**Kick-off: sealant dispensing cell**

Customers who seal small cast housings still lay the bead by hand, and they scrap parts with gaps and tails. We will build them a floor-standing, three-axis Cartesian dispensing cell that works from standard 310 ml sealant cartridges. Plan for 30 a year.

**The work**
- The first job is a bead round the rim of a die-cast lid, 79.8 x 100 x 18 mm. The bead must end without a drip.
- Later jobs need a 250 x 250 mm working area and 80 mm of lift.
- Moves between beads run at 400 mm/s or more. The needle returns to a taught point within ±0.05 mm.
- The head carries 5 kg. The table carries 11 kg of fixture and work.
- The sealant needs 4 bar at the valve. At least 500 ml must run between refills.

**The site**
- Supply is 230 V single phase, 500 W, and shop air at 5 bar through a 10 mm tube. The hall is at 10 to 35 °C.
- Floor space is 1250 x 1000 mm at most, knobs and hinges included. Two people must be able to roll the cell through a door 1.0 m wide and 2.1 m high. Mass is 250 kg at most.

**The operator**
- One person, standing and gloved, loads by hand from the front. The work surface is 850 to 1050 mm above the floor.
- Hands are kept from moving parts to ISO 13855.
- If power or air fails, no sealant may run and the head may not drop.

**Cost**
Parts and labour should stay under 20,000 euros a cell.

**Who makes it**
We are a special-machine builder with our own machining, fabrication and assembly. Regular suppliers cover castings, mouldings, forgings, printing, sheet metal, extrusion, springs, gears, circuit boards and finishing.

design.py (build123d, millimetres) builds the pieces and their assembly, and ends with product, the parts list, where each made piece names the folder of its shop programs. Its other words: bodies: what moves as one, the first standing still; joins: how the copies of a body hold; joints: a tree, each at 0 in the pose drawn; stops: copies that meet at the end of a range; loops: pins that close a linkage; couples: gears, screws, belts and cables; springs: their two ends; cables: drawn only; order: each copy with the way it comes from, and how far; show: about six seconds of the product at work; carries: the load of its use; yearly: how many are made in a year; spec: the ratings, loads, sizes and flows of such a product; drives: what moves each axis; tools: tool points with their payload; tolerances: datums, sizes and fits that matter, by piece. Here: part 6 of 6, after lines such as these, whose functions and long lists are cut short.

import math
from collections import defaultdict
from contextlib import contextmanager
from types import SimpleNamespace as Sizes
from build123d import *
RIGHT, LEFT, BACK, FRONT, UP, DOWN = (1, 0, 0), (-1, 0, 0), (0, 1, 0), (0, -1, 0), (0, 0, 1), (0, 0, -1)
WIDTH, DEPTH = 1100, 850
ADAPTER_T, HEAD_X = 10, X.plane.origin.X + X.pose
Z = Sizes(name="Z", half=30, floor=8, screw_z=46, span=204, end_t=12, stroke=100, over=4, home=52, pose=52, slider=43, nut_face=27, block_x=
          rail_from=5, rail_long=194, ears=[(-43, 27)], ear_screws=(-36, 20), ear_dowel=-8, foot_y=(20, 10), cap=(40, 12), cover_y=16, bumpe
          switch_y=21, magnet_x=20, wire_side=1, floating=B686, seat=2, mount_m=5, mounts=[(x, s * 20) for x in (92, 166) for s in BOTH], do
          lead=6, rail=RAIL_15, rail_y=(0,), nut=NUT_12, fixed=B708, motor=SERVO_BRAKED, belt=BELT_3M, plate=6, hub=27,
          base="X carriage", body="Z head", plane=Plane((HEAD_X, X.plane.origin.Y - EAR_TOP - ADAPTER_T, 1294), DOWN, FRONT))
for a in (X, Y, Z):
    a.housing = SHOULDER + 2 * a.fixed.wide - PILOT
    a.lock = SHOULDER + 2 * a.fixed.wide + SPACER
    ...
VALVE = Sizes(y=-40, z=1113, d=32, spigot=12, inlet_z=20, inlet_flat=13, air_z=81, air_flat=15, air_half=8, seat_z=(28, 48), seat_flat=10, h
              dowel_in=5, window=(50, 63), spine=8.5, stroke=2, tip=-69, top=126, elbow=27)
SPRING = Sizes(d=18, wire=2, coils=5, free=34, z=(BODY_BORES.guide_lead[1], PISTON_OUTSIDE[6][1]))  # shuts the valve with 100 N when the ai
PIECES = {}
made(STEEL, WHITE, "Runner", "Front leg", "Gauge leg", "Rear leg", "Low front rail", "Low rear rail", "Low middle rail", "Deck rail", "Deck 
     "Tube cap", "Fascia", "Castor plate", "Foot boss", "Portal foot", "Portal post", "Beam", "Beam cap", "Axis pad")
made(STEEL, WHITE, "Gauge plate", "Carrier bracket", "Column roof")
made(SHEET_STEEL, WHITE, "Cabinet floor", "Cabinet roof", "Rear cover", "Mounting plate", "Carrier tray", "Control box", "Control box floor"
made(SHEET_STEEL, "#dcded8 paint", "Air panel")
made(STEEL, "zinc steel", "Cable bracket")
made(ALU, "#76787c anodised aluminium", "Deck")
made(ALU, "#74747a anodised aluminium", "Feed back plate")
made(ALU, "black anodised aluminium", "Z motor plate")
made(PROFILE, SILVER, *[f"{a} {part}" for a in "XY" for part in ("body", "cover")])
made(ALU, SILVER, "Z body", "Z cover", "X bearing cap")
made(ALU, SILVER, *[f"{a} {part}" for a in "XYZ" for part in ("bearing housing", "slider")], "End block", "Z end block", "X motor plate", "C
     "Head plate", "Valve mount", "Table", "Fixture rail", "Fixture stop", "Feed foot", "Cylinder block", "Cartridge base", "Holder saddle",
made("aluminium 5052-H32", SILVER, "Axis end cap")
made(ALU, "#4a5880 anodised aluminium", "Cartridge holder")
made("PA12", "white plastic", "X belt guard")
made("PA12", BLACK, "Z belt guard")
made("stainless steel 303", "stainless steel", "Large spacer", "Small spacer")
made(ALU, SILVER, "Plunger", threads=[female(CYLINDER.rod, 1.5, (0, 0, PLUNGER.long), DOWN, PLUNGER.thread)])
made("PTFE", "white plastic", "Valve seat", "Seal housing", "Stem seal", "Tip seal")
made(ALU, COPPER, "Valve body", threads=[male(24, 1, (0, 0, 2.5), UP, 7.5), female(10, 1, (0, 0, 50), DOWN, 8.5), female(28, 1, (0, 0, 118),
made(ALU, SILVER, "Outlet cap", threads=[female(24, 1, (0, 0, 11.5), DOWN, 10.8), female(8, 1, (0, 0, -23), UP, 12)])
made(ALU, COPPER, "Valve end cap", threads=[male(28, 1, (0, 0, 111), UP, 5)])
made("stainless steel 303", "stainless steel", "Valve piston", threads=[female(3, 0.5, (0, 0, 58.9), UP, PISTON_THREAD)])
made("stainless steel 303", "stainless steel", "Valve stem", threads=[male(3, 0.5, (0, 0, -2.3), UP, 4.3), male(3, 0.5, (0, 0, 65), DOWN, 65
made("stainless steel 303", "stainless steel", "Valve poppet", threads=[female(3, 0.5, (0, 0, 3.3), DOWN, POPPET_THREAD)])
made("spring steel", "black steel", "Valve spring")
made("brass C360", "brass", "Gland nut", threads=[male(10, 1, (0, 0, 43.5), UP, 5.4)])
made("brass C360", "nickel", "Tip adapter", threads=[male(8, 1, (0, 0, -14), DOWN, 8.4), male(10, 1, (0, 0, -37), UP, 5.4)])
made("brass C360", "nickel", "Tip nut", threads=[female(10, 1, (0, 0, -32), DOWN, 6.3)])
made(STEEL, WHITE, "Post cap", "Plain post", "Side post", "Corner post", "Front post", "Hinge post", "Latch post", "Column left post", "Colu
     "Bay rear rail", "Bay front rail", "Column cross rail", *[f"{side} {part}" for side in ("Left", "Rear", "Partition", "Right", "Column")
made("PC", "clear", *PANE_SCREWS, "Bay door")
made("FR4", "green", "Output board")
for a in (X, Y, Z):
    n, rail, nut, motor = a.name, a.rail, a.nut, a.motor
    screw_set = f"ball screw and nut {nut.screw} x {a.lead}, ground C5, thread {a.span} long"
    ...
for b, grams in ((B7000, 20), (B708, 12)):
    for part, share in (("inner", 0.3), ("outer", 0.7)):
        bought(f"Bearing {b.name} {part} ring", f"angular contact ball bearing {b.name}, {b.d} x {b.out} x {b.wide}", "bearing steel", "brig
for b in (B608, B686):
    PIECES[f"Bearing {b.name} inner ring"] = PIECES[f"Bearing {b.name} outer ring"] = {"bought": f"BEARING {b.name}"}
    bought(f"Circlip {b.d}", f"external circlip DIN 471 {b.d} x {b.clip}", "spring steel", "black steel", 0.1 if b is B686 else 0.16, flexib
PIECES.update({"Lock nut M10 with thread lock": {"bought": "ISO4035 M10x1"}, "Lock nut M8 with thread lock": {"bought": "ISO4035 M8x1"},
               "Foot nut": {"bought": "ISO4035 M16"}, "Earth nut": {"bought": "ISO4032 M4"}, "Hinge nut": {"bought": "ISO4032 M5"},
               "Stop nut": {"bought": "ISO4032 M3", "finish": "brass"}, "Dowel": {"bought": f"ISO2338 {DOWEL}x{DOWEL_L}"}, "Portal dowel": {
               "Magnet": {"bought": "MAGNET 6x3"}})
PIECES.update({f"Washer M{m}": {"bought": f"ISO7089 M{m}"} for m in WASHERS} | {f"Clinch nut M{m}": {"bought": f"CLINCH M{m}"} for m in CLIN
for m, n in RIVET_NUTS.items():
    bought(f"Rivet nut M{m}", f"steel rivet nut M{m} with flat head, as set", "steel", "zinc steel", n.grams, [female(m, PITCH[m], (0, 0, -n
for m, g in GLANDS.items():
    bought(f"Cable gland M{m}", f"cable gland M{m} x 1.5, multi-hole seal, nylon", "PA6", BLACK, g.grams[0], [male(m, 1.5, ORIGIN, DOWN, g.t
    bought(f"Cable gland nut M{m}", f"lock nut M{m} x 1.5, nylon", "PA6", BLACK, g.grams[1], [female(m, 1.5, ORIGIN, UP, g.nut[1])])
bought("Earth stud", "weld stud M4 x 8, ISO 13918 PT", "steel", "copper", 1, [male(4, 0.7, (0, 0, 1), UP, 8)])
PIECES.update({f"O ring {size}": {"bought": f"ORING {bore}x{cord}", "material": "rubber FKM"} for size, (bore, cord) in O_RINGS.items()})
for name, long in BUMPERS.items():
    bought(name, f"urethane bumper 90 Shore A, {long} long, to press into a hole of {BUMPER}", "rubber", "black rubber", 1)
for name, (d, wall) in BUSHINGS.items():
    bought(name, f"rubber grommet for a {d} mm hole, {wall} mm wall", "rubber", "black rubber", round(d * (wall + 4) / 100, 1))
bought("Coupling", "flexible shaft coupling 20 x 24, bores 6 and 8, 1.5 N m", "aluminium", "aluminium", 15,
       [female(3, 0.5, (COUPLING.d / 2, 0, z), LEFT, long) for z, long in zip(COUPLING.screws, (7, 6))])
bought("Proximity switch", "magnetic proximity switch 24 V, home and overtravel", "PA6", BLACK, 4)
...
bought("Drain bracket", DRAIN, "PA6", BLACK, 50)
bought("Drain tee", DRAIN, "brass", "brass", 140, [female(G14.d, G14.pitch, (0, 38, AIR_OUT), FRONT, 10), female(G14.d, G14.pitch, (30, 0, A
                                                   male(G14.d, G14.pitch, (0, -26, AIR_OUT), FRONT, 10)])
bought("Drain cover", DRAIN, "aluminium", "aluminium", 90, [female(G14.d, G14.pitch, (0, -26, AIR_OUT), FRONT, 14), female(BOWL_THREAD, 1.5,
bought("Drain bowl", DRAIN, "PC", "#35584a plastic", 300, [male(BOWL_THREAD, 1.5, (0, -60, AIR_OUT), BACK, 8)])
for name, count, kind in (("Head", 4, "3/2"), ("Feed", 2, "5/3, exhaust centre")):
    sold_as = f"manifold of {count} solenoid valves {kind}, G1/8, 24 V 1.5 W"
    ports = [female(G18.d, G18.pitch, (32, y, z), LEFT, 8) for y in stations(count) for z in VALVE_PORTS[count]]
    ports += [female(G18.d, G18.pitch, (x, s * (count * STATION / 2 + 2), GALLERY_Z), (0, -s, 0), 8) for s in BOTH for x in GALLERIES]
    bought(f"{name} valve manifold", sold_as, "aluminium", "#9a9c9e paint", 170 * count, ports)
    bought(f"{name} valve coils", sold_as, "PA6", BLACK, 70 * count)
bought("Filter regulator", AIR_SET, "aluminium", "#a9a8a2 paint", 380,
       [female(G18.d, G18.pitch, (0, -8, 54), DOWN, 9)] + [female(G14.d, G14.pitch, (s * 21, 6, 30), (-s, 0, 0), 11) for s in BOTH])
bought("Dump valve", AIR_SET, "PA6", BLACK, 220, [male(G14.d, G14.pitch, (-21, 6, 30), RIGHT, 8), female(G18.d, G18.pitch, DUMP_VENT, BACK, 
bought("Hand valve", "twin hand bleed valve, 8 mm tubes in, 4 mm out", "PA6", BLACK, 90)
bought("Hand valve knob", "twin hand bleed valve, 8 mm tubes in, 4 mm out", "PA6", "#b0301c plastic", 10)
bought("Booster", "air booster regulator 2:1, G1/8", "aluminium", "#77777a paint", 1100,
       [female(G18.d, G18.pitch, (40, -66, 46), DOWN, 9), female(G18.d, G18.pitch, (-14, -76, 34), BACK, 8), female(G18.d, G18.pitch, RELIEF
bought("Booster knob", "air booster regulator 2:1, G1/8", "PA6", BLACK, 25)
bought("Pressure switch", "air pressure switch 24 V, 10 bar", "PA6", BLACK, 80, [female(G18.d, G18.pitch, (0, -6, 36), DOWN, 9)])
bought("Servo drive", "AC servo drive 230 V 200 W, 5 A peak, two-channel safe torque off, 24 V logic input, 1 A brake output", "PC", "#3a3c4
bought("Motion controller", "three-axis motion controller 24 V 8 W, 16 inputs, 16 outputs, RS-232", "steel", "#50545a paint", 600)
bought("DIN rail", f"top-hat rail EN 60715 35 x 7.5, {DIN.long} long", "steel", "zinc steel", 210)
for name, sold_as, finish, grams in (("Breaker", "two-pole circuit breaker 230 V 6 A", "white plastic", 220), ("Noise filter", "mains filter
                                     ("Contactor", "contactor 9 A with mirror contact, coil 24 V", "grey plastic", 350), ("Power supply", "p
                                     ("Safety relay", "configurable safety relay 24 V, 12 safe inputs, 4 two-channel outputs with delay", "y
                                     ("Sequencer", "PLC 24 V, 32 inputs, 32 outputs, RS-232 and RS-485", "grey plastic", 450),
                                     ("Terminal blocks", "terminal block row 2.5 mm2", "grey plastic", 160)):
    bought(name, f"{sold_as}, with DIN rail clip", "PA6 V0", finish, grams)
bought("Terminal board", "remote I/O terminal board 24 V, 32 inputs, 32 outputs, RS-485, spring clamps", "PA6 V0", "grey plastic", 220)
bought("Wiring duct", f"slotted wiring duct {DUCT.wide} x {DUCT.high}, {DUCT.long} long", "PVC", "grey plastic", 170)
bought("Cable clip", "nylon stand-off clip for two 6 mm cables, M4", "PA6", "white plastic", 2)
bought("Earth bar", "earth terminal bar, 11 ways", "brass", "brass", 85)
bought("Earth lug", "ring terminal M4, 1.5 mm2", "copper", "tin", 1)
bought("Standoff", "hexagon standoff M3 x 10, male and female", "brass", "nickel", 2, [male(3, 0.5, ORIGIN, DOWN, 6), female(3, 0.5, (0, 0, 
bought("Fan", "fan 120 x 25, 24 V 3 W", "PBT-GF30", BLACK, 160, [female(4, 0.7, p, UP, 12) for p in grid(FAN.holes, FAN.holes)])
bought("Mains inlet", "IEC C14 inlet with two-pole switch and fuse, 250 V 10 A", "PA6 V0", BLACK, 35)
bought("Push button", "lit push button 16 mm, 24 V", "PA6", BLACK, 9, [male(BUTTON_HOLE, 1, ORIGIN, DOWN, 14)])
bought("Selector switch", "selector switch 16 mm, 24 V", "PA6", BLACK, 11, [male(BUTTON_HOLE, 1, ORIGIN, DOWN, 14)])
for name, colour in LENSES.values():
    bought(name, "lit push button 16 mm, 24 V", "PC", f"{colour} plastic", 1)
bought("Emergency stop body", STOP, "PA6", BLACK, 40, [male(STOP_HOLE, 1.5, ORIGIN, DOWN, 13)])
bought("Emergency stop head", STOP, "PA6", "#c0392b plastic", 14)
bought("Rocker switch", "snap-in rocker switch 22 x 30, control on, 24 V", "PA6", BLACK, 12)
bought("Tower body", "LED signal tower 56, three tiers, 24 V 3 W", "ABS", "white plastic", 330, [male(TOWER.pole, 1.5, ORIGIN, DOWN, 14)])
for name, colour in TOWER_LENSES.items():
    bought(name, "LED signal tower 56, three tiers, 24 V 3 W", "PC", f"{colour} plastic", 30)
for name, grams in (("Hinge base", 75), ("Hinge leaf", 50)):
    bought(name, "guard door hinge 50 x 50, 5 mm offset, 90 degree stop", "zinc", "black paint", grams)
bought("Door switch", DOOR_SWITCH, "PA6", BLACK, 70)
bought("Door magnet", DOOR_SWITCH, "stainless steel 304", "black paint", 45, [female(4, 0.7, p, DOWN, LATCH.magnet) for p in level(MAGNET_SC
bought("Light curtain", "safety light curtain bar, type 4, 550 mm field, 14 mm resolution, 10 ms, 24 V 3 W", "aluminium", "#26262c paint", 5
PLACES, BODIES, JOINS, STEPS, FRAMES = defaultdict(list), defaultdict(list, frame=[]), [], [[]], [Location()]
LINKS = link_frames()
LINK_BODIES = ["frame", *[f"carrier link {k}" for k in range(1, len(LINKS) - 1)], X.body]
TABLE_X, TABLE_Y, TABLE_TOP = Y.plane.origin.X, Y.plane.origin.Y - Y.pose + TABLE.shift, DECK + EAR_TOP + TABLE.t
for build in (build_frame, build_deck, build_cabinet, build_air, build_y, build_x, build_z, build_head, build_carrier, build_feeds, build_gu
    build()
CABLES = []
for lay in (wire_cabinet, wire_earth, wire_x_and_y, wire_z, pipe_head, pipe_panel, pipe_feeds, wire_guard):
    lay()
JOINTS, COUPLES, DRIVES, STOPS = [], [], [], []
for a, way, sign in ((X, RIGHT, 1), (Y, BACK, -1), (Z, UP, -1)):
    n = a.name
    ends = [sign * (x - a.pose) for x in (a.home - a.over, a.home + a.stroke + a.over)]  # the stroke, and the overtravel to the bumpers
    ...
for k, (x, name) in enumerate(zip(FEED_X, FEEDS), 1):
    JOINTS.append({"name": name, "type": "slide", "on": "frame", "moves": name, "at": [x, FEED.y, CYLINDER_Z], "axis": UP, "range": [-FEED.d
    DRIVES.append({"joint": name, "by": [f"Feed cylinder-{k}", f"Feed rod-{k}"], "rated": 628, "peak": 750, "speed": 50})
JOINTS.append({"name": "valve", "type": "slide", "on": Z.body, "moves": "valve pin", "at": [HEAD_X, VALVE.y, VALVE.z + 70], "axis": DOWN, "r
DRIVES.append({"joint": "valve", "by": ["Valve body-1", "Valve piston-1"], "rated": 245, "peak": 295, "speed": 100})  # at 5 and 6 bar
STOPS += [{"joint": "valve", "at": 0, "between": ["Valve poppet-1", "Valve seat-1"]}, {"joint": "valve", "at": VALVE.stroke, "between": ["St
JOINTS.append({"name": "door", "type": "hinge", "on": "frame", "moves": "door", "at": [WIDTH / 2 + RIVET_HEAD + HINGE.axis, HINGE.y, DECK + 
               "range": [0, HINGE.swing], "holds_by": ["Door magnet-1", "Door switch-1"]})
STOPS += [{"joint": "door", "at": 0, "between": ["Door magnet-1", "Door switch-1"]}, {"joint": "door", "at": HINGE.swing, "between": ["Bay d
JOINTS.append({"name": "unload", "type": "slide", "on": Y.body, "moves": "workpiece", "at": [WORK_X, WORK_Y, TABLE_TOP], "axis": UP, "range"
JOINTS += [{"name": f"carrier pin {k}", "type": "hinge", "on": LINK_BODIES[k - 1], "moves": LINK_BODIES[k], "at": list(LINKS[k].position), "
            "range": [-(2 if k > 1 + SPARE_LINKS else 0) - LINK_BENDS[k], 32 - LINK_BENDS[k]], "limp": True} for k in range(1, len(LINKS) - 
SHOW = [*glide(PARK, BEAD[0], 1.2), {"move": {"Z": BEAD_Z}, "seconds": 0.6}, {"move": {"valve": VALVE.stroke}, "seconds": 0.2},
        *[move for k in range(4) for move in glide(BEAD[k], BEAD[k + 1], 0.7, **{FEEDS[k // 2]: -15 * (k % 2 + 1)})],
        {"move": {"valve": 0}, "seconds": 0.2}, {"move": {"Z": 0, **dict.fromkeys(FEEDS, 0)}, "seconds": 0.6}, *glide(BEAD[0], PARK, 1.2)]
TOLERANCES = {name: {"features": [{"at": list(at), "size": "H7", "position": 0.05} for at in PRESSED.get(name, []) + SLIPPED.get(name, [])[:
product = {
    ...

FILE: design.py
    "pieces": PIECES,
    "bodies": dict(BODIES),
    "joins": JOINS,
    "joints": JOINTS,

    "stops": STOPS,
    "springs": [{"copy": "Valve spring-1", **{end: [body, [HEAD_X, VALVE.y, VALVE.z + z]] for end, body, z in zip(("from", "to"), (Z.body, "valve pin"), SPRING.z)}}],
    "loops": [{"between": LINK_BODIES[-2:], "at": list(LINKS[-1].position), "axis": BACK}],
    "couples": COUPLES,
    "drives": DRIVES,
    "tools": [{"on": "Needle-1", "at": [HEAD_X, VALVE.y, VALVE.z + VALVE.tip], "payload_kg": 5}, {"on": "Table-1", "at": [TABLE_X, TABLE_Y, TABLE_TOP], "payload_kg": 11}],
    # Rails: 230 V from the fused inlet through the 6 A breaker and the filter; 230 V, 3.5 A through the contactor to the three servo drives;
    #   24 V, 4 A of the power supply's 5, through the terminal blocks to controller, sequencer, safety relay, fan and the drives' logic and brake input;
    #   0.6 A of that through the safety relay to the output board. Cabinet, cover, frame, deck, portal, guard and the mains units are earthed at the bar,
    #   the motors by a core of their cables. Mains and motor cables lie in the power duct; encoder, signal and 24 V cables in the signal duct.
    # X motor (200 W, 4.9 A peak), Y and Z motors (100 W, 3 A peak): each from its own drive by a 7 mm cable, 0.75 mm2. The Z brake (0.3 A) is two more cores
    #   of that cable, on the Z drive's 1 A brake output. Each encoder returns to its drive by a 5 mm cable; the Z cables run in the carrier.
    # Home and overtravel switches: one cable an axis, from its M8 plug to the controller. Sequencer: 6 inputs (reed switches, pressure switch, safety relay)
    #   and 12 outputs (signal tower, output board). The terminal board takes the panel's 28 contacts and 24 lamps, and hangs on the sequencer by a cable
    #   of four cores: 24 V and RS-485. Valve coils and dump valve: output board. Fan: terminal blocks.
    # Stop button, light curtain and door switch: two channels each on the safety relay. It drops the output board, so that the feeds vent and the valve's
    #   spring shuts it; the drives brake, and 35 ms later both torque-off channels of each open. With curtain, relay and drive that is 65 ms: ISO 13855 asks
    #   130 mm, and the nearest nip lies 140 behind the beams. Only the stop button also drops the contactor, whose mirror contact the relay watches.
    # Cables of 4 mm and more have several cores; hoses and air tubes are listed here too, and the motors' and drives' plugs aren't drawn
    "cables": CABLES,
    "order": STEPS[0],
    "show": SHOW,
    "carries": [{"on": ["Table-1"], "newtons": 110}],
    "tolerances": TOLERANCES,
    "spec": {"size": [WIDTH, DEPTH, 1845], "grams": 220000, "volts": 230, "watts": 500,
             "flows": [{"of": "sealant", "bar": 4, "in": [HEAD_X + VALVE.elbow, VALVE.y, VALVE.z + VALVE.inlet_z + 30], "out": [HEAD_X, VALVE.y, VALVE.z + VALVE.tip + 1],
                        "open": {"valve": VALVE.stroke}, "shut": {"valve": 0}, "bore": 0.8}]},
}
